Foundries and engine plants wash heavy castings between machining steps. Men with hoists still load many of these washers: slow, wet work under a hanging load. Cell builders want a floor-standing six-axis handling robot with its gripper, ready to anchor and connect. It serves machines all round it, two shifts a day. The first castings weigh up to 125 kg and are 275 to 415 mm thick, with two datum holes for 20 mm pins. Later tools will use the full payload.

The hand works in spray, and the floor may flood. The plant gives 480 V three-phase and air at 6 bar. The control cabinet is a separate order.

We build 400 a year. We are a mid-sized machine builder with sheet-metal, welding, machining, grinding and assembly shops. Outside suppliers offer forgings, mouldings, extrusions, castings, gears, springs and drives.

| Need | Target or limit |
|---|---|
| Payload, tool included | 600 kg, centre of gravity up to 250 mm beyond the tool face and 150 mm off its axis |
| Reach, swing axis to wrist centre | at least 2.5 m |
| Swing | full circle |
| Peak speeds within a move, one axis at a time | 70°/s for the three main axes; 90, 90 and 140°/s at the wrist |
| Repeatability | ±0.5 mm |
| Tool face | ISO 9409-1: six M12 on 250 mm, pilot 160 mm |
| Floor space of the standing part | 1.1 × 1.1 m |
| Mass installed, with gripper | 4,000 kg at most |
| Sockets above floor | at least 250 mm |
| Protection | hand IP67, rest IP54 |
| End stops, three main axes | absorb an overrun at full speed and load |
| Air or power failure | casting stays gripped, arm stays up |
| Works cost without cabinet | €55,000 |

## Design

**1. What the load asks**

600 kg weighs 5.89 kN. I allow 300 mm from the wrist centre to the tool face, so the load sits √(550² + 150²) = 570 mm from the wrist centre. Roll (J4) and bend (J5) must each hold 5.89 × 0.57 = 3.4 kNm. Twist (J6) holds 5.89 × 0.15 = 0.9 kNm.

**2. Two shoulder drives share the reach**

In a plain serial arm the shoulder carries everything. With the shoulder 410 mm in front of the swing axis and 2.5 m of reach, the load alone asks 5.89 × (2.09 + 0.57) = 15.7 kNm. An elbow motor and reducer would add about 164 kg out there.

I put both drives at the shoulder instead. One turns the 1,120 mm lower arm. The other turns a crank of 780 mm radius, and a parallel link passes its motion to the forearm. The load now asks 5.89 × 1.12 = 6.6 kNm of J2 and 5.89 × (1.31 + 0.57) = 11.1 kNm of J3. The forearm is 1,285 mm long and its axis lies 250 mm above the elbow. Reach is 2.84 m.

The price is that J2 and J3 limit each other, because crank and lower arm must not fold together.

**3. Springs for the arm, iron for the forearm**

Forearm and wrist weigh an estimated 705 kg. With the load, the arm itself and the balancers' own weight, J2 sees about 17.8 kNm when the arm is level. Two spring balancers give 2 × 19.1 kN × 0.202 m = 7.7 kNm there, which leaves about 10 kNm. A counterweight at 1 m would need 785 kg for the same help, against 255 kg of balancers. On a robot that may come to 3,500 kg, the 530 kg more would break the 4,000 kg limit. Only the crank carries a counterweight, in cheap grey iron. It offsets the forearm.

**4. Drives: need against supply**

Efficiency is taken as 0.85. Where the reducer's rating is lower, it counts.

| Axis | Holding need, kNm | Motor × ratio | Rated / peak, kNm |
|---|---|---|---|
| J1 | none, only acceleration | 52 Nm × 225 | 8 / 22 |
| J2 | about 10 | 52 Nm × 300 | 12.5 / 29.3 |
| J3 | about 11.2 | 52 Nm × 300 | 12.5 / 29.3 |
| J4, J5 | 3.4, plus the hand's own weight | 22 Nm × 240 | 3.7 / 9.3 |
| J6 | 0.9 | 22 Nm × 150 | 1.9 / 4.7 |

At 4,000 rpm these ratios give 80°/s on J2 and J3, 100 on J4 and J5, and 160 on J6. J1 needs only 3,000 rpm for 80°/s. Lifting the full load at full speed takes J3 about 18 kW from a 7 kW motor, so it is allowed for under a second.

Cycloidal reducers with their own main bearings save separate slewing bearings. J2 and J3 share one reducer type, and six axes share two motor types. Both choices serve the cost aim.

**5. No motor in the spray**

Three motors of 32 kg at the wrist would stand in the wash. Moving them there from behind the elbow adds 95 × 9.81 × 1.73 = 1.6 kNm to J3, which then needs 12.8 kNm and has 12.5. So they sit on a plate behind the elbow. Spur pairs of 28 and 84 teeth turn three concentric shafts, and bought mitre gears carry J5 and J6 round the wrist. The wrist has no electrical parts; only the gripper's valve and sensors stand in the spray.

**6. A full circle that still ends**

A fixed stop costs the width of pin and abutment. Here a 60 mm pin on the base pushes a dog along two rods under the turret, until it meets an abutment 2° past either limit. Between the dog's plates stands a tube of 60.3 × 3.6 mm. It bears the drive's 22 kNm / 0.365 m = 60 kN and starts to fold near 641 mm² × 235 MPa = 151 kN. Over 100 mm that would absorb 15 kJ if the force held, against an estimated 13 kJ. But a tube usually goes on folding at less than it starts at. It is changed after a hit.

J2 ends on polyurethane buffers of 100 × 80 mm, each estimated at 3.1 kJ. Between crank and arm stand small buffers of 48 × 22 mm, and two of 60 × 40 mm on the turret's deck meet crank and counterweight.

**7. Off the wet floor**

The base's socket panel starts 6 mm above the underside of its feet. A welded riser of 300 mm lifts it clear: a 711 mm pipe, two 25 mm plates and a rib under each foot.

**8. A gripper that fails shut**

Two 100 mm cylinders press the casting onto a stainless frame with 2 × 7,854 mm² × 0.6 MPa = 9.4 kN. Two jaw pins enter its datum holes, and two 40 mm guide rods take the side load. The opening runs from 268 mm to 423 mm over the pin tips. Check valves in the cylinders hold the air.

**How 400 a year are made**

- Turret, arm, crank, forearm, wrist and base: sand-cast ductile iron. Patterns pay at this volume, and hollow shapes cost no welding. The castings have draft, and machining stock only where something seats.
- Shafts, pins and gears: 42CrMo4, turned or cut from drawn stock. Shafts and gears are ground, at their seats only. Gears are hobbed and induction-hardened.
- Hoods and brackets: 2 mm sheet, laser-cut and folded.
- Riser and gripper: welded, with their seats faced afterwards.
- Bought: motors, reducers, mitre gears, bearings, seals, buffers, cylinders, valve and sockets.

**Cables and hoses**

Leads rise through a 95 mm pipe in the J1 reducer and twist over 0.9 m, at most 200° per metre. One bundle runs inside the lower arm to a junction box behind the elbow. The air hose goes on to the gripper and slides in its clamp.

**Assembly**

1. Bolt the base to the riser; fit panel, J1 reducer and centre gear.
2. Hang the dog under the turret and lower the turret on.
3. Join arm and crank, hoist them between the cheeks, and push the reducers in from both sides.
4. Build forearm and wrist on a bench, then pin them to the arm.
5. Add link, counterweight and balancers. Jacking screws draw the balancers out to meet their pins.
6. Lay cables, grease, fit hoods and gripper, and zero the axes.

For service, the lower harness clamp comes out with the socket panel, and the grommets are slit, so leads change with the robot in place.

**Check against the brief**

- Payload: met on holding torque at every axis. J2, J3 and J6 need about 10 of 12.5, 11.2 of 12.5 and 0.9 of 1.9 kNm. J4 and J5 are tightest, at an estimated 3.5 of 3.7 kNm with the hand's own weight.
- Reach: met, 2.84 m against 2.5. Swing: met, 360°.
- Speeds: met, 80, 80, 80, 100, 100 and 160°/s, as peaks, against 70, 70, 70, 90, 90 and 140.
- Repeatability: to be tested.
- Tool face: met on bolt circle, thread and pilot; the rim is 280 mm, which has yet to be compared with the standard's. If they differ, the flange changes or the buyer has to agree.
- Castings: met, 275 to 415 mm; casting and gripper weigh about 225 kg.
- Floor space: met, about 990 × 900 mm of 1,100 × 1,100, with sockets and battery box.
- Mass: met, with a limit of 4,000 kg. The budget is 3,170 kg. The castings as shaped point nearer 3,500 kg, so the first robot is weighed.
- Sockets: met, 320 mm to their lowest levers, where 250 is the least.
- Protection: to be tested.
- End stops: J1 to be tested, once the tube's mean folding force is worked out and its wall thickened if 13 kJ asks it. **J2 missed**: at 80°/s the elbow moves at 1.56 m/s, so load, forearm and wrist bring 1,305 kg × 1.56² / 2 = 1.6 kJ, and the motor's rotor 1.4. With the arm level, gravity adds about 10 kNm × 36 / 325 = 1.1 kJ while the buffer gives way. That makes 4.1 kJ before the lower arm is counted, and one buffer takes 3.1. The buffers have to be sized for the full sum, and their brackets may yield even now, as the weak spots below show. **J3 missed**: its buffers take an estimated 0.25 to 0.6 kJ each, and a full run-in brings about 3.5 kJ even before forearm, crank and counterweight are counted: 2.1 from the load, and 1.4 from the motor's rotor, 13 kg and 100 mm thick at 4,000 rpm. They suit jogging only. At each end of J3's travel the buffers must take the whole blow, which is more than a single one of J2's size can; they and their seats have to be sized for the full sum, and J3 may lose some travel.
- Air or power failure: check valves, a valve with a vented centre and motor brakes serve it; to be tested. The centre is vented because a closed one can leak air into the opening line and unlock the check valves.
- Cost: not costed. Castings, shared drives and stock mitre gears serve it; suppliers' prices and shop hours must be summed against €55,000 before release.
- Two shifts a day: life isn't shown. Reducers, bearings and balancer springs need a life sum over the real cycle.
- Anchoring and supply: the floor plate has twelve holes for M20 anchors, whose pull at a full stop is still to be calculated. Motors and cylinders suit 480 V and 6 bar.

Other weak spots are open: the far side of the turret's deck may hold a shrinkage void, so the first casting is sectioned, and its feeders are changed if one shows. The J2 buffer brackets reach an estimated 250 MPa, and more in one sharp corner. That is too much, as common ductile iron yields from about 250 MPa: they need more section and a radius there, and a new stress sum with the resized buffers' force. With this gripper, J6 is restricted once J5 bends past 60°. The buyer has still to say whether his cells allow that; if not, the gripper's cylinders must move.

**Arm stops: not ready for release**

The changes to J2's buffers and their brackets and to J3's buffers are not yet in the model that follows. All three hold up its release.

design.py (build123d, millimetres) builds the pieces and their assembly, and ends with product, the parts list, where each made piece names the folder of its shop programs. Its other words: bodies: what moves as one, the first standing still; joins: how the copies of a body hold; joints: a tree, each at 0 in the pose drawn; stops: copies that meet at the end of a range; loops: pins that close a linkage; couples: gears, screws, belts and cables; followers: pushed along until they touch; springs: their two ends; cables: drawn only; order: each copy with the way it comes from, and how far; show: about six seconds of the product at work; stands: false if it is held, hung or bolted down; mounted: what a wall, door or bench holds; pushed: stays until it is moved on; yearly: how many are made in a year; spec: the ratings, loads, sizes and flows of such a product; drives: what moves each axis; tools: tool points with their payload; tolerances: datums, sizes and fits that matter, by piece. Part 1 of 6:

FILE: design.py
"""Six-axis handling robot for 600 kg, with parallel link, counterweight and two spring balancers, on a riser, with a frame gripper."""

import math
from bisect import bisect
from collections import namedtuple
from functools import cache
from itertools import accumulate

from build123d import *


# ---------------------------------------------------------------- axes and pose
RISER = 300  # height
SHOULDER_OUT, SHOULDER_UP = 410, 940
ARM, RISE, FOREARM, HAND = 1120, 250, 1285, 300
CRANK_X, CRANK_Z = 780, 15  # the link's pins, from the shoulder and from the elbow
LINK_Y = -115
RISER_TURN, BASE_TURN, LEAN, DIP, BEND = 10, -70, 89, 43, 114
J2_RANGE, J3_RANGE, J5_RANGE = (-64, 90), (-130, 30), (-122, 122)  # from upright, from level, from straight

# ---------------------------------------------------------------- shop sizes
STOCK, DRAFT, LEAD_IN, SPINDLE_LEAD = 4, 1.5, 0.8, 0.5
PLAY, PILOT_PLAY, LARGE_PLAY = 0.06, 0.12, 0.2  # clearance on the diameter: turned pilots, milled ones, and milled ones over 300
TIGHT, SEAT_FIT, SNUG = 0.06, 0.025, 0.012  # interference: pins and heavy bearings, ground or fine-bored housings, journals and small housings
HUB_FIT = {20: 0.024, 25: 0.024, 50: 0.012, 75: 0.04}  # a shrunk gear's bore is so much under its shaft's nominal size
CORD, GROOVE_W, GROOVE_DEPTH, RUBBER_T = 3, 4, 2.3, 10  # O-rings on flat faces are squeezed 23 %; sheet for the grommets
SHEET, SHEET_R, EDGE_BREAK = 2, 2, 0.4
DOWEL, BASE_DOWEL, DIAMOND_LAND = (12, 24, 12), (20, 40, 16), 1.5  # diameter, length, and how much of it is pressed in; a diamond pin's head bears on two lands
DIAMOND_FIT = {12: 0.04, 20: 0.05}  # a diamond pin's shank is so much over its reamed hole
PITCH = {4: 0.7, 6: 1, 8: 1.25, 10: 1.5, 12: 1.75, 16: 2, 20: 2.5}
CLEAR = {4: 4.5, 6: 6.6, 8: 9, 10: 11, 12: 13.5, 16: 17.5, 20: 22}
HEAD = {4: (7, 3), 6: (10, 5), 8: (13, 6), 10: (16, 8), 12: (18, 10), 16: (24, 14), 20: (30, 17)}  # ISO 4762: head, key
MODULE, BACKLASH = 2.5, 0.15

# ---------------------------------------------------------------- riser and base
RISER_L, RISER_W, RISER_PLATE, FLOOR_PLATE, COLUMN_D, COLUMN_WALL, RIB_W, RIB_T, RISER_LEDGE = 950, 900, 25, 25, 711, 10, 135, 20, 40
FOOT_R, FOOT_H, FOOT_REACH, FOOT_W, BASE_TOP, BASE_FLOOR, BASE_CEILING = 420, 40, 505, 190, 245, 180, 158
ANCHOR_R, ANCHOR_APART, FOOT_RELIEF, FOOT_SEAT, WASHER_T = 462, 90, 5, 2, 3
PANEL_X, PANEL_Z, PANEL_W, PANEL_H, PANEL_T, WINDOW_W, WINDOW_H, SHELF_T = 420, 91, 400, 170, 3, 350, 140, 8
STRIKER_R, STRIKER_D, STRIKER_DEPTH, STRIKER_SEAT, STRIKER_TOP = 365, 60, 70, 240, 310  # the J1 stop: a pin on the base
DOG_X, DOG_Z, DOG_H, DOG_T, DOG_RODS, DOG_ROD_D, DOG_ROD_L = -357, 283, 66, 25, (-420, -470), 20, 600  # and the sliding dog under the turret that it meets
CRUSH_D, CRUSH_WALL, CRUSH_L, DOG_TRAVEL = 60.3, 3.6, 140, 138  # the dog's tube bears the drive's 60 kN, and folds by 100 at 155 kN: 15 kJ, where a full overrun brings 13

# ---------------------------------------------------------------- servo motors
MOTOR_SQUARE, MOTOR_FLANGE, MOTOR_PILOT, MOTOR_PCD, MOTOR_SHAFT, MOTOR_SHAFT_L = 174, 20, 114.3, 200, 35, 70
DRAW_THREAD_L, PINION_WEB, PINION_SINK, PINION_RELIEF = 28, 24, 32, (43, 8)  # the shaft's centre thread, DIN 332-2 DS M12; a pinion's web, its counterbore, and the run-out of its keyway
MAIN_STATOR, WRIST_STATOR, BRAKE_L, ENCODER_L, MOTOR_BOSS = 245, 190, 44, 32, 96
HOOD_SCREWS, SKIRT_SCREWS = [(22, -50), (-22, -205)], [(-22, -110), (22, -205)]  # across and along the motor

# ---------------------------------------------------------------- swing drive
SWING_CASE, SWING_FLANGE, SWING_PCD, SWING_CARRIER, SWING_SLEEVE, SWING_HOLLOW = 470, 550, 510, 430, 150, 112
SWING_RATIO, CENTRE_TEETH, SWING_TEETH = 75, 96, 32
SWING_OFFSET, SWING_MOTOR_AT, SWING_SEAT = MODULE * (CENTRE_TEETH + SWING_TEETH) / 2, 45, 465
PIPE_D, PIPE_BORE, PIPE_FOOT, PIPE_SEAT, SWING_BEARING_AT = 105, 95, 164, 395, 358

# ---------------------------------------------------------------- turret and shoulder; Y sizes count from the middle plane
DECK_UNDER, DECK_TOP, RIM_TOP, DECK_FRONT, DECK_REAR, FRONT_WALL_TOP = 320, 360, 420, -585, 338, 640
CHEEK_R, CHEEK_IN, GUSSET_IN, GUSSET_OUT, CHEEK_OUT = 280, 284, 302, 325, 340
CHEEK_BORE, COVER_R, COVER_RIM, COVER_FACE, COVER_CROWN, COVER_PAD, MOTOR_FACE, MOTOR_BACK = 444, 265, 341, 360, 375, 385, 430, 95
RV_CASE, RV_FLANGE, RV_PCD, RV_CARRIER, RV_END, RV_SEAT, RV_FACE, RV_RATIO = 368, 436, 400, 336, 210, 235, 330, 300
HUB_R, HUB_IN, HUB_OUT = 255, 180, 265
STOP_D, STOP_H, STOP_Y, STOP_R, OVERRUN = 100, 80, 205, 325, 1  # the J2 buffers, met so many degrees past the range; each takes 3.1 kJ in 36, at 195 kN
DECK_PAD, DECK_SHELF, DECK_BUFFER, SMALL_BUFFER = 375, 400, (60, 40), (48, 22)
HOOD_W, HOOD_CORNER, HOOD_FROM, HOOD_TO, HOOD_PLUG_D = 226, 30, 25, 345, 40
POCKET_W, POCKET_H, POCKET_WALL, POCKET_FROM, POCKET_TO, POCKET_TOP = 180, 100, 6, -545, 240, 476
LUG_Y, LUG_T, LUG_W, LUG_AT, LUG_SCREW_Z = 345, 20, 120, (-470, -100), 500

# ---------------------------------------------------------------- lower arm, crank, link
EAR_IN, EAR_OUT, LEG_IN, LEG_OUT, ARM_WALL = 200, 255, -95, -148, 18
ARM_ROWS = [(-1235, -250, 250, -115, 115, 6, 0), (-1080, -250, 250, -118, 118, 6, 0), (-900, -256, 256, -140, 140, 5, 0),
            (-700, -260, 260, -170, 152, 4.5, 0), (-570, -246, 260, -192, 150, 4.5, 0), (-430, -168, 259, -204, 145, 4.5, 0),
            (-340, -157, 258, -205, 140, 4.5, 0), (-220, -152, 254, -180, 138, 5, 0), (-40, -144, 250, -138, 138, 6, 0), (138, -144, 250, -138, 138, 6, 0)]
TROUGH_FLOOR, TROUGH_END, ARM_BUFFER_SEAT, STOP_PAD, BUNDLE_SEAT, BUNDLE_Y, BUNDLE_Z = 4, -560, 143, 152, 172, 75, -65
CRANK_HEAD, CRANK_END, WEIGHT_SEAT, CRANK_PIN_SEAT = 305, 987, 195, 228
WEIGHT_FRONT, WEIGHT_REAR, WEIGHT_FAR, WEIGHT_TOP, WEIGHT_CHAMFER, TROUGH = 850, 1185, 295, 178, 27, 90
LINK_EYE_R, LINK_EYE_W, LINK_H, LINK_W, CLEVIS, CLEVIS_EAR = 62, 70, 70, 44, 80, 32

# ---------------------------------------------------------------- balancers
BALANCER_Y, BALANCER_UP, BALANCER_D, BALANCER_WALL = 400, 205, 245, 8
TUBE_FROM, TUBE_TO, MOUTH_TO, MOUTH_BORE, END_T, FRONT_T, NUT_ROOM = 93, 715, 745, 200, 16, 20, 26
ROD_D, ROD_L, EYE_R, EYE_W, EYE_SHANK, PISTON_T, BUSH_D = 40, 705, 46, 44, 85, 25, 56
GUIDE_L, GUIDE_FLANGE, ROD_LINER, ROD_WIPER, SPRING_STEP = 160, 22, (40, 44, 40), (40, 50, 5), 10
SLEEVE_D, SLEEVE_BORE, SLEEVE_L = 105, 76, 320  # the inner spring's guide; the two springs are wound in opposite hands
OUTER_SPRING, INNER_SPRING = (195, 21, 13, 820), (140, 16, 17, 700)  # outside, wire, active coils, free length; the full stroke swings their stress by 365 and 425 MPa

# ---------------------------------------------------------------- forearm
TIP, TAIL, PLATE_T, FOREARM_WALL, ELBOW_R, ELBOW_HALF, BULKHEAD = 300 - FOREARM, 295, 25, 14, 118, 185, 164
FOREARM_ROWS = [(TIP + 20, 115, 385, -135, 135, 2, 0), (-860, 118, 384, -132, 132, 2, 0), (-720, 122, 390, -133, 133, 2, 0),
                (-560, 124, 398, -137, 137, 2.1, 0), (-400, 118, 404, -146, 146, 2.3, 0), (-240, 98, 411, -162, 162, 2.7, 0),
                (-80, 76, 421, -178, 178, 3.2, 0), (80, 66, 438, -188, 188, 3.4, 0), (190, 66, 458, -206, 206, 3.4, 0),
                (TAIL + STOCK, 74, 486, -232, 232, 3.2, 0)]  # along the arm: underside, top, the two sides, fullness
WRIST_HOOD = [(-265, 108), (-265, 368), (-108, 525), (108, 525), (265, 368), (265, 108)]
WRIST_HOOD_TO, SIDE_PAD, TOOL_PAD, TOOL_PAD_X = 688, 192, 148, -850
PINION_TEETH, WHEEL_TEETH, WHEEL_W, WRIST_RATIO = 28, 84, 25, 80
WRIST_OFFSET = MODULE * (PINION_TEETH + WHEEL_TEETH) / 2
DriveLine = namedtuple("DriveLine", "motor_at wheel_x d bore front end journals keys")  # a drive line through the forearm; journals and keys: their lengths, front and rear
KEY_L, HUB_KEY_L, SLIDING_KEY_L = 22, 36, 56
ROLL = DriveLine(196, 195, 75, 58, 396 - FOREARM, 194, (68, 76), (SLIDING_KEY_L, HUB_KEY_L))
PITCHING = DriveLine(-16, 227, 50, 36, 360 - FOREARM, 242, (34, 50), (KEY_L, KEY_L))
TWIST = DriveLine(90, 259, 25, 0, 326 - FOREARM, 283, (32, 54), (KEY_L, KEY_L))  # it runs to 1333 rpm, and would whirl above 1900
KEY = {75: (20, 8, 5), 50: (14, 6, 3.5), 35: (10, 8, 5), 25: (8, 7, 4), 20: (6, 6, 3.5)}  # DIN 6885 by shaft, low form on the two tubes: width, height, depth in the shaft

# ---------------------------------------------------------------- wrist, from its centre
WRIST_CASE, WRIST_CARRIER, WRIST_RIM, WRIST_PCD, CARRIER_PCD = 216, 196, 276, 246, 166
NECK_FLANGE, NECK_SEAT, NECK_RIM, NECK_CORE, NECK_PILOT, BARREL_R, BARREL_BOSS, BARREL_HALF = 250, 272, 224, 106, 108, 80, 99, 90
NECK_R, NECK_FILLET, SIDE_BOSS_R = 76, 12, 45  # the neck's wall is 23, and 10 along the two hollows that the yoke's side boss enters at the ends of J5
ROLL_END, BEND_FLANGE, BEND_END, BEND_BODY = 460, 152, 215, 226  # the J4 and J5 reducers have discs twice as wide as J6's, for twice its torque
YOKE_IN, YOKE_RING, YOKE_OUT, GEAR_FLOOR, TWIST_SEAT, FLANGE_SEAT = 95, 125, 160, 115, 205, 268
CROSS_TEETH, SIDE_TEETH, SPUR_AT, SPUR_W = 64, 40, 132, 24
SIDE_OFFSET = MODULE * (CROSS_TEETH + SIDE_TEETH) / 2
STUB_D = 20
LARGE_MITRE, MIDDLE_MITRE, SMALL_MITRE = (4, 24, 18, 50, 72, 88, 62), (3.5, 19, 16, STUB_D, 34, 54), (3, 20, 12, STUB_D, 36, 54)  # module, teeth, face, bore, hub, mounting distance, recess
FLANGE_D, FLANGE_PCD, FLANGE_PILOT = 280, 250, 160

# ---------------------------------------------------------------- bearings and seals: bore, outside, width
HUB_BEARING, ELBOW_BEARING, LINK_BEARING, EYE_BEARING = (160, 220, 28), (90, 140, 32), (50, 80, 20), (40, 68, 38)
ROLL_BEARING, MIDDLE_BEARING, INNER_BEARING = (75, 115, 20), (65, 90, 13), (45, 58, 7)
NECK_BEARING, NOSE_BEARING, TAIL_BEARING = (50, 90, 20), (20, 37, 23), (25, 37, 7)
YOKE_BEARING, STUB_BEARING, SWING_BEARING, PINION_BEARING, PINION_TRACK = (75, 105, 16), (20, 47, 14), (55, 90, 18), (50, 80, 16), 57.5
PIPE_SEAL, ELBOW_SEAL, LINK_SEAL, LOCKNUT = (105, 130, 12), (110, 140, 12), (60, 80, 8), (45, 65, 13)
YOKE_SEAL, NECK_SEAL, ROLL_SEAL, BEND_SEAL, TWIST_SEAL, CARTRIDGE_RING = (75, 105, 12), (60, 80, 8), (75, 100, 10), (50, 80, 8), (25, 37, 7), 70
ELBOW_SEAT, NECK_SHOULDER, NECK_COLLAR, NECK_COLLAR_D, NECK_BEARINGS_AT, CARTRIDGE_FROM, CARTRIDGE_TO = 140, 146, 256, 132, (89, 180), 55, 122
YOKE_BEARING_AT, ROLL_BEARING_AT, PINION_BOSS, HUB_FLOAT = BARREL_HALF - YOKE_SEAL[2] - 1 - YOKE_BEARING[2], 134, 188, 2

# ---------------------------------------------------------------- cables
POWER_D, WRIST_POWER_D, ENCODER_D, BUNDLE_D, HOSE_D, LEADS_APART, SLIT = 20, 14, 8, 42, 22, 24, 0.6
BRACKET_Y, TIE_HOLES = -78, [(90, -50), (150, -50)]  # the bracket fences the harness off from the crank
TubeClamp = namedtuple("TubeClamp", "d length height apart")  # DIN 3015-1, 30 wide
HARNESS_CLAMP, BUNDLE_CLAMP, HOSE_CLAMP = TubeClamp(89, 147, 118, 120), TubeClamp(BUNDLE_D, 71, 58, 52), TubeClamp(HOSE_D + 2, 50, 36, 33)  # the tool hose slides through its clamp
BASE_CLAMP_AT, TURRET_CLAMP_AT, TURRET_CLAMP_SLOPE = (255, 0, 35), (-213, 0, 670), 40
BUNDLE_LANE, POWER_LANES, ENCODER_LANES = (-19, 0), [(30, 0), (19, -23), (19, 23)], [(11, 0), (-2, -33), (-2, 33)]  # across the harness: to J1, J3 and J2

# ---------------------------------------------------------------- gripper, from the tool flange
ADAPTER_D, ADAPTER_H, BACK_T, BACK_L, BAR, BAR_WALL, LEG_L, RUNG_L, LEG_X, LEG_Y = 330, 74, 20, 776, 40, 3, 510, 520, 200, 130
CYLINDER_X, CYLINDER_SQUARE, CYLINDER_L, CYLINDER_HOLES, CYLINDER_NOSE, STROKE, JAW_AT = 325, 110, 318, 89, 55, 180, 125  # ISO 15552, bore 100
JAW_GUIDES, JAW_GUIDE_D, JAW_GUIDE_L, GUIDE_BUSH, FACED = [(-290, -108), (290, -108)], 40, 385, (60, 151, 96, 13), 1  # bush: body and flange; seats are faced after welding
FLOAT_D, FLOAT_FLANGE, FLOAT_T, FLOAT_ACROSS, FLOAT_ALONG = 22, 36, 6, 1, 0.3  # the bushes on which each piston rod floats in the jaw
JAW_PINS, JAW_RIB, JAW_RIB_Y = [(-150, -35), (150, 35)], (20, 25, 600), 66


# ================================================================ drawing aids
def polar(r, angle, centre=(0, 0)):
    return centre[0] + r * math.cos(math.radians(angle)), centre[1] + r * math.sin(math.radians(angle))


def circle_of(pcd, count, first=0, centre=(0, 0)):
    return [polar(pcd / 2, first + 360 * k / count, centre) for k in range(count)]


def facing(way, x=0, y=0, z=0):
    """The plane through a point that looks along an axis."""
    normal = [(way[1] == axis) * int(way[0] + "1") for axis in "XYZ"]
    return Plane((x, y, z), x_dir=(0, 1, 0) if way[1] == "X" else (1, 0, 0), z_dir=normal)


def side(y):
    """The side view (x, z) at y."""
    return facing("-Y", y=y)


def flank(sign, y, x=0, z=0):
    """The plane that looks outward on the near (-1) or far (1) side."""
    return facing("+Y" if sign > 0 else "-Y", x, sign * y, z)


def polygon(points, plane=Plane.XY, radius=0):
    with BuildSketch(plane) as sketch:
        with BuildLine():
            FilletPolyline(*points, radius=radius, close=True) if radius else Polyline(*points, close=True)
        make_face()
    return sketch.sketch


def belt(circles, plane=Plane.XY):
    """The outline that runs anticlockwise round circles (x, y, r) and along their tangents; a negative r is a hollow."""
    runs = []
    for (x0, y0, r0), (x1, y1, r1) in zip(circles, circles[1:] + circles[:1]):
        out = math.degrees(math.atan2(y1 - y0, x1 - x0) - math.acos((r0 - r1) / math.hypot(x1 - x0, y1 - y0)))
        runs.append((polar(r0, out, (x0, y0)), polar(r1, out, (x1, y1)), out))
    with BuildSketch(plane) as sketch:
        with BuildLine():
            for (start, end, out), following in zip(runs, runs[1:] + runs[:1]):
                Line(start, end)
                TangentArc(end, following[0], tangent=polar(1, out + 90))
        make_face()
    return sketch.sketch


def disc(d, plane, spots=((0, 0),)):
    with BuildSketch(plane) as sketch:
        with Locations(*spots):
            Circle(d / 2)
    return sketch.sketch


def pad(w, h, r, plane, spots=((0, 0),), turn=0):
    with BuildSketch(plane) as sketch:
        with Locations(*spots):
            RectangleRounded(w, h, r, rotation=turn) if r else Rectangle(w, h, rotation=turn)
    return sketch.sketch


def octagon(w, h, corner):
    x, y = w / 2, h / 2
    return [(x - corner, -y), (x, corner - y), (x, y - corner), (x - corner, y), (corner - x, y), (-x, y - corner), (-x, corner - y), (corner - x, -y)]


def drafted(sketch, way, height, edge=0, taper=DRAFT):
    """A sketch drawn out along way with the pattern's draft, its far edge rounded."""
    with BuildPart(mode=Mode.PRIVATE) as block:
        for face in sketch.faces():
            extrude(face if face.normal_at().dot(Vector(way)) > 0 else -face, height, taper=taper)
        if edge:
            fillet([e for f in block.faces().group_by(Axis((0, 0, 0), way))[-1] for e in f.edges()], edge)
    return block.part


X, Y, Z = Vector(1, 0, 0), Vector(0, 1, 0), Vector(0, 0, 1)
Steps = namedtuple("Steps", "start outside inside", defaults=[()])


def stepped(start, outside, inside=(), lead=LEAD_IN):
    """Half section (r, z) of a turned piece from steps (diameter, up to z), with a lead-in on every outer corner."""
    def run(steps):
        return [(d / 2, z) for (d, to), since in zip(steps, [start, *(s[1] for s in steps)]) for z in (since, to)]
    corners, points = run(outside) + run(inside or [(0, outside[-1][1])])[::-1], []
    for before, corner, after in zip(corners[-1:] + corners, corners, corners[1:] + corners[:1]):
        come, go = Vector(corner) - Vector(before), Vector(after) - Vector(corner)
        size = min(lead, come.length / 3, go.length / 3)
        cut = [Vector(corner) - come.normalized() * size, Vector(corner) + go.normalized() * size]
        points += [(p.X, p.Y) for p in cut] if corner[0] and size and come.cross(go).Z > 0 else [corner]
    return points


def spin(half_section, plane=Plane.XY, mode=Mode.ADD):
    """Revolves a half section (r, z) about a plane's normal."""
    revolve(polygon(half_section, Plane(plane.origin, plane.x_dir, -plane.y_dir)), Axis(plane.origin, plane.z_dir), mode=mode)


# ---------------------------------------------------------------- machined features
Bore = namedtuple("Bore", "name face d high cored spigot lead", defaults=(0, 0, 0))  # round cut on its floor; lead: height of the lead-in
Flat = namedtuple("Flat", "name face w h high corner", defaults=(11,))  # oblong cut on its floor
Holes = namedtuple("Holes", "name face spots d depth how", defaults=("through",))  # from their mouth: through, blind, tap, tap through, ream, hand ream, sink


def drilled(holes):
    """The drill's diameter, and how deep it goes at full diameter."""
    if "tap" in holes.how:
        return round(holes.d - PITCH[holes.d] + 0.001, 1), holes.depth + 3 * PITCH[holes.d]
    return {"through": (holes.d, holes.depth + 1), "ream": (holes.d - 0.25, holes.depth + 1), "hand ream": (holes.d - 0.25, holes.depth),
            "blind": (holes.d, holes.depth), "sink": (holes.d, holes.depth)}[holes.how]


def machine(*features):
    """Cuts bores, flats and holes into the piece that is being built."""
    for cut in features:
        if isinstance(cut, Flat):
            extrude(pad(cut.w, cut.h, cut.corner, cut.face), cut.high, mode=Mode.SUBTRACT)
        elif isinstance(cut, Bore):
            r, boss, mouth = cut.d / 2, cut.spigot / 2, cut.lead - LEAD_IN
            outer = [(r, mouth), (r + LEAD_IN, cut.high)] if cut.lead and not boss else [(r, cut.high)]
            inner = [(boss - LEAD_IN, cut.high), (boss, mouth)] if cut.lead and boss else [(boss, cut.high)]
            spin([(boss, 0), (r, 0), *outer, *inner], cut.face, Mode.SUBTRACT)
        else:
            (d, deep), r = drilled(cut), cut.d / 2
            point = d / 2 * math.tan(math.radians({"sink": 0, "blind": 31, "hand ream": 31}.get(cut.how, 20)))
            step = [(d / 2, -cut.depth), (r, -cut.depth)] if d < cut.d else []
            with BuildPart(mode=Mode.PRIVATE) as tool:
                spin(list(dict.fromkeys([(0, -deep - point), (d / 2, -deep), *step, (r, 0), (0, 0)])))
            with Locations(*seats(cut)):
                add(tool.part, mode=Mode.SUBTRACT)


def break_edges(piece, *others):
    """Breaks the cut edges on both ends of a plate, tube or folded sheet that stands along Z, and these others."""
    levels = piece.faces().filter_by(Plane.XY).group_by(Axis.Z)
    chamfer([*(edge for face in (*levels[0], *levels[-1]) for edge in face.edges()), *others], EDGE_BREAK)


def break_rims(piece, cuts, *names):
    """Breaks the edge round each of these faced pads of a casting."""
    flats = piece.faces().filter_by(GeomType.PLANE)
    faced = [min((face for face in flats if cut.face.contains(face.center(), 0.001)), key=lambda face: (face.center() - cut.face.origin).length) for cut in cuts if cut.name in names]
    chamfer([edge for face in faced for edge in face.outer_wire().edges()], EDGE_BREAK)


def groove(face, bore):
    """The groove for an O-ring in a flat face."""
    return Bore("O-ring groove", face.offset(-GROOVE_DEPTH), bore + CORD + GROOVE_W, GROOVE_DEPTH, spigot=bore + CORD - GROOVE_W)


def grease_port(face, wall):
    """A thread for a grease nipple or a drain plug, and the way on through the wall."""
    if wall <= 20:
        return [Holes("grease thread", face, [(0, 0)], 8, wall, "tap through")]
    return [Holes("grease thread", face, [(0, 0)], 8, 10, "tap"), Holes("grease way", face, [(0, 0)], 6, wall)]


def zero_mark(at, out):
    """One of the two marks that stand in line when their axis is at zero; the encoder's index does the rest."""
    return Holes("zero mark", Plane(Vector(at) + out, z_dir=out), [(0, 0)], 4, 3, "blind")


def round_y(r, angle, y=0, centre=(0, 0)):
    """A point of the side view, by its radius and its angle up from X."""
    x, z = polar(r, angle, centre)
    return Vector(x, y, z)


def radial(r, angle, z):
    """The plane that looks outward from a round piece."""
    return Plane((*polar(r, angle), z), Z, polar(1, angle))


def seats(holes, lift=0):
    """Where each hole's mouth lies."""
    return [holes.face.location * Pos(x, y, lift) for x, y in holes.spots]


def threads(*features):
    return [{"male": False, "d": cut.d, "pitch": PITCH[cut.d], "from": mouth.position, "to": end.position}
            for cut in features if isinstance(cut, Holes) and "tap" in cut.how for mouth, end in zip(seats(cut), seats(cut, -cut.depth))]


def keyway(shaft):
    """Width of a hub's keyway, and how far it reaches from the axis."""
    width, height, sunk = KEY[shaft]
    return width, shaft / 2 + height - sunk + 0.3


def cut_keyway(shaft, start, end):
    width, reach = keyway(shaft)
    extrude(pad(reach, width, 0, Plane.XY.offset(start), [(reach / 2, 0)]), end - start, mode=Mode.SUBTRACT)


# ---------------------------------------------------------------- gear teeth, 20 degrees
def half_tooth(module, teeth, r, backlash=BACKLASH):
    """Half the angle that an involute tooth takes at radius r."""
    pitch_r, pressure = module * teeth / 2, math.radians(20)
    roll = math.acos(min(pitch_r * math.cos(pressure) / r, 1))
    return math.degrees((math.pi * module / 2 - backlash) / (2 * pitch_r) + math.tan(pressure) - pressure - math.tan(roll) + roll)


def tip_d(teeth):
    return MODULE * (teeth + 2)


def cut_teeth(teeth, start, end):
    radii = [MODULE * (teeth / 2 + k) for k in (-1.25, -0.2, 1.1)]
    left, right = ([polar(r, way * (180 / teeth - half_tooth(MODULE, teeth, r))) for r in radii] for way in (1, -1))
    with BuildSketch(mode=Mode.PRIVATE) as gap:
        with BuildLine():
            ThreePointArc(*right)
            Line(right[2], left[2])
            ThreePointArc(*left[::-1])
            Line(left[0], right[0])
        make_face()
    with BuildSketch(Plane.XY.offset(start)) as gaps:
        with PolarLocations(0, teeth, 180 / teeth):
            add(gap.sketch)
    extrude(gaps.sketch, end - start, dir=Z, mode=Mode.SUBTRACT)


def meshing(wheel_teeth, pinion_teeth, at):
    """The turn that puts a pinion's teeth into the gaps of its wheel, when it stands at that angle from it."""
    return at + 180 + (at * wheel_teeth + 180) / pinion_teeth


# ---------------------------------------------------------------- sheet metal
def inset(points, by):
    """An open line, moved to its left."""
    ways = [(Vector(b) - Vector(a)).normalized() for a, b in zip(points, points[1:])]
    moved = [Vector(p) + Z.cross(u + v) * by / (1 + u.dot(v)) for p, u, v in zip(points, ways[:1] + ways, ways + ways[-1:])]
    return [(p.X, p.Y) for p in moved]


def bent_section(points, plane=Plane.XY):
    """The section of a sheet whose outside follows the points, turning left."""
    inner = inset(points, SHEET)
    with BuildSketch(plane) as sketch:
        with BuildLine():
            FilletPolyline(*points, radius=SHEET_R + SHEET)
            Line(points[-1], inner[-1])
            FilletPolyline(*inner[::-1], radius=SHEET_R)
            Line(inner[0], points[0])
        make_face()
    return sketch.sketch


# ---------------------------------------------------------------- sculpted castings
def rib_line(x, y0, y1, z0, z1, n, mid, slope):
    """The outline across X at x. n: 2 an ellipse, 6 nearly square. Both halves lean in from the parting at mid by slope."""
    y, half, edges = (y0 + y1) / 2, (y1 - y0) / 2, []
    for high in (z1 - mid, z0 - mid):
        lean = min(slope * abs(high), 0.6 * half)
        turns = [k * math.pi / 400 for k in range(401)]
        rise = [abs(math.sin(t)) ** (2 / n) if 0 < k < 400 else 0 for k, t in enumerate(turns)]
        fine = [Vector(x, y + (half - lean * r) * math.copysign(abs(math.cos(t)) ** (2 / n), math.cos(t)), mid + high * r) for t, r in zip(turns, rise)]
        run = [0, *accumulate((b - a).length for a, b in zip(fine, fine[1:]))]
        spots = [(bisect(run, s := run[-1] * k / 12) - 1, s) for k in range(1, 12)]
        points = [fine[0], *(fine[i] + (fine[i + 1] - fine[i]) * ((s - run[i]) / (run[i + 1] - run[i])) for i, s in spots), fine[-1]]
        ways = [Vector(0, -lean, way * high).normalized() * (run[-1] / 12) for way in (1, -1)]
        edges.append(Edge.make_spline(points, ways, parameters=list(range(13)), scale=False))
    return Wire(edges)


def barrel_end(row, depth):
    """Rows that close an end as a barrel about Y."""
    x, y0, y1, z0, z1, n, mid = row
    return [(x + depth * (1 - math.sqrt(1 - f * f)), y0, y1, z0 * f, z1 * f, n, mid) for f in (0.12, 0.2, 0.3, 0.4, 0.5, 0.6, 0.7, 0.8, 0.87, 0.93, 0.97, 0.99, 1)]


def even(rows, count):
    """Rows at even steps, on curves that pass through the given ones and never overshoot them."""
    steps = [math.hypot(b[0] - a[0], max(abs(v - u) for u, v in zip(a[1:5], b[1:5]))) for a, b in zip(rows, rows[1:])]
    rates = [[(v - u) / h for u, v in zip(a, b)] for a, b, h in zip(rows, rows[1:], steps)]
    slopes = [rates[0], *([2 * p * q / (p + q) if p * q > 0 else 0 for p, q in zip(a, b)] for a, b in zip(rates, rates[1:])), rates[-1]]
    out = []
    for i in range(count):
        s, k = i * sum(steps) / (count - 1), 0
        while k < len(steps) - 1 and s > steps[k]:
            s, k = s - steps[k], k + 1
        t, h = s / steps[k], steps[k]
        out.append([(1 + 2 * t) * (1 - t) ** 2 * a + t * (1 - t) ** 2 * h * p + t * t * (3 - 2 * t) * b + t * t * (t - 1) * h * q
                    for a, b, p, q in zip(rows[k], rows[k + 1], slopes[k], slopes[k + 1])])
    return out


def sculpt(rows, count, wall=0, at=Plane.XY):
    """A smooth solid along X through rows (x, y0, y1, z0, z1, n, mid); with wall, the room inside it."""
    rows = even([(x, y0 + wall, y1 - wall, z0 + wall, z1 - wall, n, mid) for x, y0, y1, z0, z1, n, mid in rows], count)
    return Solid.make_loft([at * rib_line(*row, math.tan(math.radians(DRAFT))) for row in rows])


# ================================================================ castings: cast_<piece> is the piece as poured, with its stock
MOTOR_SCREWS = circle_of(MOTOR_PCD, 4, 45)
FOOT_PADS = circle_of(2 * FOOT_REACH - 124, 4, 45)
ANCHORS = [polar(ANCHOR_APART / 2, foot + way, polar(ANCHOR_R, foot)) for foot in (45, 135, 225, 315) for way in (90, -90)]
PANEL_SCREWS = [(x * (PANEL_W / 2 - 14), y * (PANEL_H + WINDOW_H) / 4) for x in (-1, 0, 1) for y in (-1, 1)]
SWING_CASE_SCREWS = circle_of(SWING_PCD, 18)
PANEL_FACE = facing("+X", PANEL_X, 0, PANEL_Z)
BASE_CLAMP_FACE, HARNESS_SCREWS = facing("+Z", *BASE_CLAMP_AT), circle_of(HARNESS_CLAMP.apart, 2, 90)
SWING_DRAIN = Plane((0, -296, 231), X, -Y.rotate(Axis.X, -35))  # J1's old grease leaves from the well under the reducer
BASE_CUTS = [
    *[Bore("foot", facing("-Z", *at), 190, STOCK) for at in FOOT_PADS],
    Bore("reducer seat", facing("+Z", z=BASE_TOP), 580, STOCK, cored=SWING_CASE - 20),
    Bore("reducer pilot", facing("+Z", z=BASE_TOP - 58), SWING_CASE + LARGE_PLAY, 58, cored=SWING_CASE - 14, lead=58),
    Bore("seal seat", facing("+Z", z=BASE_FLOOR - 13), PIPE_SEAL[1] - TIGHT, 13, cored=110, lead=13),
    ANCHOR_SEATS := Holes("anchor counterbores", facing("+Z", z=FOOT_H), ANCHORS, 38, 5, "sink"),
    Holes("anchor holes", facing("-Z"), ANCHORS, 24, FOOT_H),
    Holes("reducer threads", facing("+Z", z=BASE_TOP), SWING_CASE_SCREWS, 16, 34, "tap"),
    Flat("panel seat", PANEL_FACE, PANEL_W + 30, PANEL_H + 30, STOCK),
    Holes("panel threads", PANEL_FACE, PANEL_SCREWS, 6, 15, "tap"),
    Holes("dowel holes", facing("-Z"), FOOT_PADS[1::2], 20, 26, "hand ream"),
    Bore("striker boss", facing("+Z", STRIKER_R, 0, STRIKER_SEAT), STRIKER_D + 52, STOCK, cored=40),
    Bore("striker seat", facing("+Z", STRIKER_R, 0, STRIKER_SEAT - STRIKER_DEPTH), STRIKER_D, STRIKER_DEPTH, cored=48, lead=STRIKER_DEPTH),
    Holes("grease outlet", SWING_DRAIN, [(0, 0)], 12, 20, "tap"), Holes("grease way", SWING_DRAIN, [(0, 0)], 10, 84, "blind"),
    zero_mark((0, 284.5, 234), Y),
]


@cache
def base_room():
    """The hollow under the base, and the window behind the connector panel."""
    with BuildPart() as room:
        with BuildSketch(Plane.XZ) as half:
            Polygon((0, FOOT_RELIEF), (374, FOOT_RELIEF), (360, 144), (272, 190), (256, BASE_CEILING), (0, BASE_CEILING), align=None)
            fillet(half.vertices().sort_by_distance((360, 144))[0], 65)
            fillet([half.vertices().sort_by_distance(p)[0] for p in ((272, 190), (256, BASE_CEILING))], 10)
        revolve(axis=Axis.Z)
        extrude(pad(200, 110, 0, Plane.XY.offset(PANEL_Z + WINDOW_H / 2), [(330, 0)]), 40, mode=Mode.SUBTRACT)
        extrude(pad(WINDOW_W, WINDOW_H, 8, facing("+X", 280, 0, PANEL_Z)), PANEL_X + STOCK - 280)
    return room.part


@cache
def base_skin():
    with BuildPart() as base:
        with BuildSketch(Plane.XY.offset(FOOT_RELIEF)) as foot:
            Circle(FOOT_R)
            with PolarLocations(FOOT_REACH - 130, 4, 45):
                RectangleRounded(260, FOOT_W, 50)
            fillet([v for v in foot.vertices() if abs(math.hypot(v.X, v.Y) - FOOT_R) < 1 and abs(v.Y) > 1], 50)
        extrude(amount=FOOT_H - FOOT_RELIEF, taper=DRAFT)
        for k, at in enumerate(FOOT_PADS):
            add(drafted(pad(116, 170, 46, Plane.XY.offset(FOOT_RELIEF), [at], 45 + 90 * k), -Z, FOOT_RELIEF + STOCK))
        with BuildSketch(Plane.XZ) as bell:
            Polygon((0, 20), (398, 20), (384, 160), (286, 212), (284, BASE_TOP + STOCK), (0, BASE_TOP + STOCK), align=None)
            fillet(bell.vertices().sort_by_distance((384, 160))[0], 90)
            fillet(bell.vertices().sort_by_distance((286, 212))[0], 15)
        revolve(axis=Axis.Z)
        for turn in (45, 135, 225, 315):
            rib = Plane((0, 0, FOOT_H), polar(1, turn), polar(1, turn - 90))
            loft([polygon([(340, -12), (490, -12), (490, 12), (340, 12)], Plane(rib.origin, rib.x_dir)),
                  polygon([(340, -8), (365, -8), (365, 8), (340, 8)], Plane(rib.origin + Z * 110, rib.x_dir))])
        extrude(pad(PANEL_W + 6, PANEL_H, 10, facing("+X", 280, 0, PANEL_Z)), PANEL_X + STOCK - 280)
        roof = Plane.XY.offset(PANEL_Z + PANEL_H / 2 - 2)
        add(drafted(disc(STRIKER_D + 48, roof, [(STRIKER_R, 0)]), Z, STRIKER_SEAT + STOCK - roof.origin.Z))
        loft([pad(34, PANEL_W - 12, 0, roof, [(STRIKER_R, 0)]), pad(30, 150, 0, Plane.XY.offset(STRIKER_SEAT - 2), [(STRIKER_R, 0)])])
        add(drafted(pad(80, 48, 4, roof, [(305, 0)]), Z, 62))
        add(drafted(disc(STRIKER_D - 6, Plane.XY.offset(STRIKER_SEAT + STOCK), [(STRIKER_R, 0)]), -Z, STRIKER_DEPTH + STOCK / 2), mode=Mode.SUBTRACT)
        upper, lower = ((point.Y, point.Z) for s in (1, -1) for point in [SWING_DRAIN.from_local_coords((0, 13 * s))])
        loft([polygon([(-half, y), (half, y), (half, -270), (-half, -270)], Plane.XY.offset(z)) for half, (y, z) in ((18, (lower[0] - 2, 185)), (16.5, lower), (15.5, upper))], ruled=True)
        well = SWING_CASE / 2 - STOCK
        spin([(0, BASE_CEILING), (PIPE_D / 2 + 5, BASE_CEILING), (PIPE_D / 2 + 6, BASE_FLOOR), (well - 2, BASE_FLOOR), (well, BASE_TOP + STOCK), (0, BASE_TOP + STOCK)], mode=Mode.SUBTRACT)
    return base.part


@cache
def cast_base():
    with BuildPart() as base:
        add(base_skin())
        add(base_room(), mode=Mode.SUBTRACT)
    return base.part


def make_base():
    with BuildPart() as base:
        add(cast_base())
        machine(*BASE_CUTS)
    return base.part


SWING_MOTOR = polar(SWING_OFFSET, SWING_MOTOR_AT)
DECK_SCREWS = [polar(170, SWING_MOTOR_AT + group + 11 * k) for group in (-70, 101, -145, 145) for k in (-1.5, -0.5, 0.5, 1.5)]
RING_SCREWS = [polar(240, 270 + 16 * k) for k in range(-10, 11)]
PIPE_SCREWS, DECK_DRAINS = circle_of(121, 4), [(-245, -260), (-245, 260), (130, -272), (-530, -250), (-530, 120)]  # the drains lie outside the swing reducer
DECK_BUFFERS, DECK_BUFFER_SEAT = [(258, -228), (278, -150)], DECK_SHELF + 4  # crank and counterweight meet them just past the end of J3's range
BRACKET_SCREWS, BRACKET_SEAT = [(-30, -105), (30, -105)], PIPE_SEAT
LUG_SCREWS = [(-32, 0), (32, 0)]
OUTLET, OUTLET_W, OUTLET_H = (-222, 625), 46, 64  # the shoulder motors' leads pass through the cheeks here
SWING_PORT = grease_port(Plane((*polar(SWING_OFFSET + MOTOR_SQUARE / 2 + 1.1, SWING_MOTOR_AT), SWING_SEAT - 25), Z, polar(1, SWING_MOTOR_AT)), 40)
TURRET_CLAMP_FACE = Plane(TURRET_CLAMP_AT, X.rotate(Axis.Y, TURRET_CLAMP_SLOPE), Z.rotate(Axis.Y, TURRET_CLAMP_SLOPE))
SHOULDER_AT, RING_DOWEL, J2_MARK, J3_MARK = (-SHOULDER_OUT, SHOULDER_UP), [polar(240, 278)], 42, 100
DECK_HOLES = Holes("carrier holes", facing("+Z", z=DECK_PAD - 2), DECK_SCREWS, CLEAR[16], DECK_PAD - 2 - DECK_UNDER)
DOG_HALF = CRUSH_L / 2 + DOG_T
ABUTMENT = DOG_TRAVEL + DOG_HALF
DOG_SET_SCREWS = Holes("set screw threads", facing("-Z", 0, (ABUTMENT + DOG_ROD_L / 2) / 2, DOG_Z - DOG_H / 2), [(x, 0) for x in DOG_RODS], 8, (DOG_H - DOG_ROD_D) / 2 + 2, "tap through")
STOP_FACES = [facing("+Z", -290, STOP_Y, 146), Plane(round_y(STOP_R, 222, STOP_Y), round_y(1, 42), round_y(1, 312))]  # on the lower arm: leaning back, and forward
STOP_SEATS = [Plane(Pos(-SHOULDER_OUT, 0, SHOULDER_UP) * Rot(0, 90 - lean - s * OVERRUN, 0) * face.offset(STOP_H).location * Rot(0, 180, 0))
              for s, lean, face in zip((-1, 1), J2_RANGE, STOP_FACES)]
STOP_THREADS = [Holes("arm buffer thread", seat, [(0, 0)], 12, 24, "tap") for seat in STOP_SEATS]


def upright(spots, sign):
    """Spots of the side view, on the plane that looks outward on that side."""
    return [(x, -sign * z) for x, z in spots]


TURRET_CUTS = [
    Bore("underside", facing("-Z", z=DECK_UNDER - 5), 500, STOCK, cored=SWING_CARRIER - 20),
    Bore("carrier pilot", facing("-Z", z=DECK_UNDER), SWING_CARRIER + LARGE_PLAY, 5, cored=240, lead=5),
    Bore("motor seat", facing("+Z", *SWING_MOTOR, SWING_SEAT), 194, STOCK, cored=90),
    *[Bore("corner of the motor seat", facing("+Z", *at, SWING_SEAT), 76, STOCK) for at in circle_of(170, 4, centre=SWING_MOTOR)],
    Bore("motor pilot", facing("+Z", *SWING_MOTOR, SWING_SEAT - 12), MOTOR_PILOT + PILOT_PLAY, 12, cored=94, lead=12),
    Bore("pinion bearing seat", facing("+Z", *SWING_MOTOR, SWING_BEARING_AT - 3), SWING_BEARING[1] + PLAY / 3, 24, cored=78, lead=24),
    Bore("pipe seat", facing("+Z", z=PIPE_SEAT), 138, STOCK, cored=94),
    Bore("pipe bore", facing("+Z", z=PIPE_SEAT - 24), PIPE_D + PILOT_PLAY, 24, cored=94, lead=24),
    Flat("bracket seat", facing("+Z", 0, -112, BRACKET_SEAT), 170, 80, STOCK),
    Holes("screw seats", facing("+Z", z=DECK_PAD), DECK_SCREWS, 28, 2, "sink"),
    DECK_HOLES,
    *SWING_PORT,
    Holes("drains", facing("+Z", z=DECK_TOP), DECK_DRAINS, 20, DECK_TOP - DECK_UNDER),
    *[Holes("dog rod holes", flank(s, DOG_ROD_L / 2, z=DOG_Z), [(x, 0) for x in DOG_RODS], DOG_ROD_D + 0.25, DOG_ROD_L / 2 - ABUTMENT) for s in (-1, 1)],
    DOG_SET_SCREWS, *STOP_THREADS,
    Holes("harness clamp threads", TURRET_CLAMP_FACE, HARNESS_SCREWS, 6, 15, "tap"),
    zero_mark((0, GUSSET_OUT, DECK_UNDER + 16), Y),
    *[zero_mark(round_y(CHEEK_R - 3, angle, s * (CHEEK_IN + 12), SHOULDER_AT), round_y(1, angle)) for s, angle in ((1, J2_MARK), (-1, J3_MARK))],
    Holes("eyebolt thread", Plane(round_y(CHEEK_R, J2_MARK, -GUSSET_IN - 9, SHOULDER_AT), z_dir=round_y(1, J2_MARK)), [(0, 0)], 10, 16, "tap"),
    Holes("motor threads", facing("+Z", *SWING_MOTOR, SWING_SEAT), circle_of(MOTOR_PCD, 4), 12, 24, "tap"),
    Holes("pipe threads", facing("+Z", z=PIPE_SEAT), PIPE_SCREWS, 6, 14, "tap"),
    Holes("bracket threads", facing("+Z", z=BRACKET_SEAT), BRACKET_SCREWS, 8, 13, "tap"),
    *[Bore("buffer seat", facing("+Z", *at, DECK_BUFFER_SEAT), DECK_BUFFER[0] + 8, STOCK) for at in DECK_BUFFERS],
    DECK_BUFFER_THREADS := Holes("deck buffer threads", facing("+Z", z=DECK_BUFFER_SEAT), DECK_BUFFERS, 10, 18, "tap"),
    *[cut for s in (-1, 1) for cut in (
        Bore("cheek face", flank(s, CHEEK_OUT, *SHOULDER_AT), 2 * COVER_R + 12, STOCK, cored=CHEEK_BORE - 20),
        Bore("cheek bore", flank(s, CHEEK_IN - 1, *SHOULDER_AT), CHEEK_BORE, 57, cored=CHEEK_BORE - 10, lead=57),
        Holes("cover threads", flank(s, CHEEK_OUT, *SHOULDER_AT), upright(RING_SCREWS, s), 16, 34, "tap"),
        Holes("cover dowel hole", flank(s, CHEEK_OUT, *SHOULDER_AT), upright(RING_DOWEL, s), 12, 12, "hand ream"),
        *[Flat("lug pad", flank(s, LUG_Y, x, LUG_SCREW_Z - 25), LUG_W + 24, 134, STOCK) for x in LUG_AT],
        *[Holes("lug threads", flank(s, LUG_Y, x, LUG_SCREW_Z), LUG_SCREWS, 16, 28, "tap") for x in LUG_AT],
        Flat("equipment pad", flank(s, GUSSET_OUT + 6, -128, 670), 66, 110, STOCK),
        Holes("equipment threads", flank(s, GUSSET_OUT + 6, -128, 670), [(0, -25), (0, 25)], 10, 15, "tap"))],
]


def deck_outline(inside, z):
    """The deck's edge, or with inside the hollow within its rim."""
    half = GUSSET_OUT - 3
    corners = [(DECK_FRONT + 30, 30 - half, 30), (DECK_REAR - 135, 135 - half, 135), (DECK_REAR - 295, half - 295, 295), (DECK_FRONT + 30, half - 30, 30)]
    return belt([(x, y, r - inside) for x, y, r in corners], Plane.XY.offset(z))


def back_stop():
    """The bracket on the far cheek for the buffer behind the lower arm, and the web that takes its blow down to the deck."""
    seat, r = STOP_SEATS[0], STOP_D / 2 + 2
    (x0, z0), (x1, z1) = sorted((point.X, point.Z) for s in (1, -1) for point in [seat.from_local_coords((s * (r - 14), 0, -16))])
    with BuildPart(mode=Mode.PRIVATE) as bracket:
        reach = GUSSET_IN + 4 - STOP_Y
        add(drafted(belt([(0, 0, r), (r - 4, reach, 4), (4 - r, reach, 4)], seat), -seat.z_dir, 34, taper=0))
        add(drafted(belt([(-160, 690, 20), (-30, 500, 20), (x1 + 40, 560, 20), (x1, z1, 26), (-160, z1 + 30, 20)], side(GUSSET_IN)), Y, GUSSET_OUT - GUSSET_IN - 1, 7))
        extrude(polygon([(x0 - 8, z0 - 4), (-190, DECK_TOP - 5), (50, DECK_TOP - 5), (x1 + 8, z1 + 4)], side(STOP_Y + 16)), 13, both=True)
        extrude(polygon([(STOP_Y + 16, z0 + 16), (STOP_Y + 16, 560), (GUSSET_IN + 4, 560), (GUSSET_IN + 4, z0 + 16)], facing("+X", (x0 + x1) / 2)), 12, both=True)
    return bracket.part

def forward_stop():
    """The block on the front wall for the buffer under the lower arm, and its rib."""
    seat = STOP_SEATS[1]
    with BuildPart(mode=Mode.PRIVATE) as block:
        extrude(disc(STOP_D + 4, seat), -64)
        rib = [(DECK_FRONT + 10, DECK_TOP - 5), (-370, DECK_TOP - 5), (-512, 640), (-575, 640), (-620, 612), (DECK_FRONT + 10, 520)]
        extrude(polygon(rib, side(STOP_Y)), 14, both=True)
    return block.part


@cache
def cast_turret():
    hub, foot = SHOULDER_AT, DECK_UNDER + 22
    gussets = {-1: [(205, foot, 20), (215, 500, 40), (282, 1040, -400)], 1: [(45, foot, 20), (30, 470, 40), (300, 900, -400)]}
    with BuildPart() as turret:
        extrude(deck_outline(0, DECK_UNDER), RIM_TOP - DECK_UNDER)
        fillet(turret.edges().group_by(Axis.Z)[0], 10)
        add(drafted(deck_outline(22, RIM_TOP), -Z, RIM_TOP - DECK_TOP, 5), mode=Mode.SUBTRACT)
        fillet(turret.edges().group_by(Axis.Z)[-1], 7)
        for s in (-1, 1):
            add(drafted(belt([(*hub, CHEEK_R - 1), (DECK_FRONT + 18, foot, 20), *gussets[s]], side(s * GUSSET_IN)), Y * s, GUSSET_OUT - GUSSET_IN, 7))
            add(drafted(disc(2 * CHEEK_R - 6, side(s * (GUSSET_IN + 1)), [hub]), Y * -s, GUSSET_IN + 1 - CHEEK_IN, 7))
            column = [(*hub, COVER_R + 3), (DECK_FRONT + 42, foot + 20, 24), (-198, foot + 20, 24), (-110, 765, -64)]
            add(drafted(belt(column, side(s * (GUSSET_OUT - 1))), Y * s, CHEEK_OUT - GUSSET_OUT - 1, 6))
            add(drafted(disc(2 * COVER_R - 6, side(s * (CHEEK_OUT - 8)), [hub]), Y * s, 8 + STOCK))
            add(drafted(pad(LUG_W + 10, 120, 14, side(s * GUSSET_OUT), [(x, LUG_SCREW_Z - 25) for x in LUG_AT]), Y * s, LUG_Y + STOCK - GUSSET_OUT))
            add(drafted(pad(52, 96, 8, side(s * GUSSET_OUT), [(-128, 670)]), Y * s, 6 + STOCK))
        for x, top in ((DECK_FRONT + 16, FRONT_WALL_TOP), (-290, 560)):  # cross walls
            extrude(pad(24, top - foot, 10, side(GUSSET_IN + 4), [(x, (top + foot) / 2)]), 2 * GUSSET_IN + 8)
        extrude(pad(OUTLET_W, OUTLET_H, 10, side(0), [OUTLET]), 400, both=True, mode=Mode.SUBTRACT)
        seat = [(point.X, point.Z) for s in (1, -1) for point in [TURRET_CLAMP_FACE.from_local_coords((13 * s, 0))]]
        extrude(polygon([*seat, (-300, 575), (-300, 530), (-282, 530), (-282, 555)], side(0)), HARNESS_CLAMP.length / 2 + 2, both=True)  # carries the harness clamp
        add([back_stop(), forward_stop()])
        for s in (-1, 1):  # the J1 dog's abutments
            outline = [(-515, foot), (-497, DOG_Z - DOG_H / 2), (DOG_X + DOG_H / 2, DOG_Z - DOG_H / 2), (DOG_X + DOG_H / 2, foot)]
            extrude(polygon(outline, side(s * ABUTMENT), 8), DOG_ROD_L / 2 - ABUTMENT, dir=Y * s)
        add(drafted(pad(28, 420, 8, side(GUSSET_IN + 1), [(-194, foot + 210)]), -Y, 15, 5))
        add(drafted(disc(90, side(3 - CHEEK_OUT), [(-305, 585)]), -Y, 9, 4, taper=8))
        extrude(disc(CHEEK_BORE - 2 * STOCK, side(0), [hub]), 400, both=True, mode=Mode.SUBTRACT)
        add(drafted(disc(292, Plane.XY.offset(DECK_TOP)), Z, PIPE_SEAT + STOCK - DECK_TOP, 10))
        add(drafted(pad(MOTOR_SQUARE + 6, MOTOR_SQUARE + 6, 18, Plane.XY.offset(DECK_TOP), [SWING_MOTOR], SWING_MOTOR_AT), Z, SWING_SEAT + STOCK - DECK_TOP))
        add(drafted(disc(410, Plane.XY.offset(DECK_TOP)), Z, DECK_PAD - DECK_TOP, 6, taper=8))
        shelf = [(226, -278, 22), (268, -220, 52), (DECK_REAR - 50, -170, 40), (DECK_REAR - 34, 50, 22), (254, 50, 22)]
        add(drafted(belt(shelf, Plane.XY.offset(foot)), Z, DECK_SHELF - foot, 5))
        add(drafted(belt([(240, -262, 18), (270, -222, 34), (292, 20, 18), (272, 20, 18)], Plane.XY.offset(DECK_UNDER)), Z, 45, 8), mode=Mode.SUBTRACT)
        add(drafted(disc(DECK_BUFFER[0] + 4, Plane.XY.offset(DECK_SHELF), DECK_BUFFERS), Z, DECK_BUFFER_SEAT + STOCK - DECK_SHELF))
        spin([(0, DECK_UNDER - STOCK), (SWING_CARRIER / 2 - STOCK, DECK_UNDER - STOCK), (SWING_CARRIER / 2 - 3, DECK_UNDER - 5 - STOCK), (236, DECK_UNDER - 5 - STOCK), (242, DECK_UNDER), (0, DECK_UNDER)])
        extrude(disc(256, Plane.XY.offset(300)), PIPE_SEAT - 22 - 300, mode=Mode.SUBTRACT)  # gear room
        extrude(disc(PIPE_D - 2 * STOCK, Plane.XY.offset(300)), 110, mode=Mode.SUBTRACT)
        web = SWING_BEARING_AT - 2
        extrude(disc(SWING_BEARING[1] + 30, Plane.XY.offset(web), [SWING_MOTOR]), 23)  # carries the pinion's bearing
        spin([(0, 300), (49, 300), (49, web), (41, web), (41, web + 23), (58, web + 23), (68, web + 33), (68, SWING_SEAT - 45), (49, SWING_SEAT - 20), (49, 500), (0, 500)],
             facing("+Z", *SWING_MOTOR), Mode.SUBTRACT)
    return turret.part


def make_turret():
    with BuildPart() as turret:
        add(cast_turret())
        machine(*TURRET_CUTS)
        break_rims(turret, TURRET_CUTS, "lug pad", "equipment pad", "motor seat", "buffer seat")
    return turret.part


CARRIER_GROUPS = (72, 180, 288)
CARRIER_SCREWS = [polar(r, group + a) for group in CARRIER_GROUPS for r, a in [*((140, 11 * k) for k in range(-2, 3)), (114, -7), (114, 7)]]
SHOULDER_PORT = grease_port(facing("-X", MOTOR_BACK - MOTOR_SQUARE / 2 - 1, 0, MOTOR_FACE - 25), 40)
COVER_BOSSES = [polar(184, angle) for angle in (126, 234)]
CARRIER_PIN = polar(140, 126)  # the carrier's seat centres a cover, and a diamond pin clocks the motor's pilot over the reducer's input
CARRIER_SEAT = Bore("carrier seat", facing("-Z", z=RV_FACE), RV_CARRIER + PLAY, 5, lead=5)
COVER_JACKS = [polar(240, 270 + s * 88) for s in (-1, 1)]
PIN_SHANK, PIN_DEPTH, COVER_FLOAT = 45, 30, 1  # the crank cover finds its place from the hub bearing, and is then tightened, reamed and dowelled
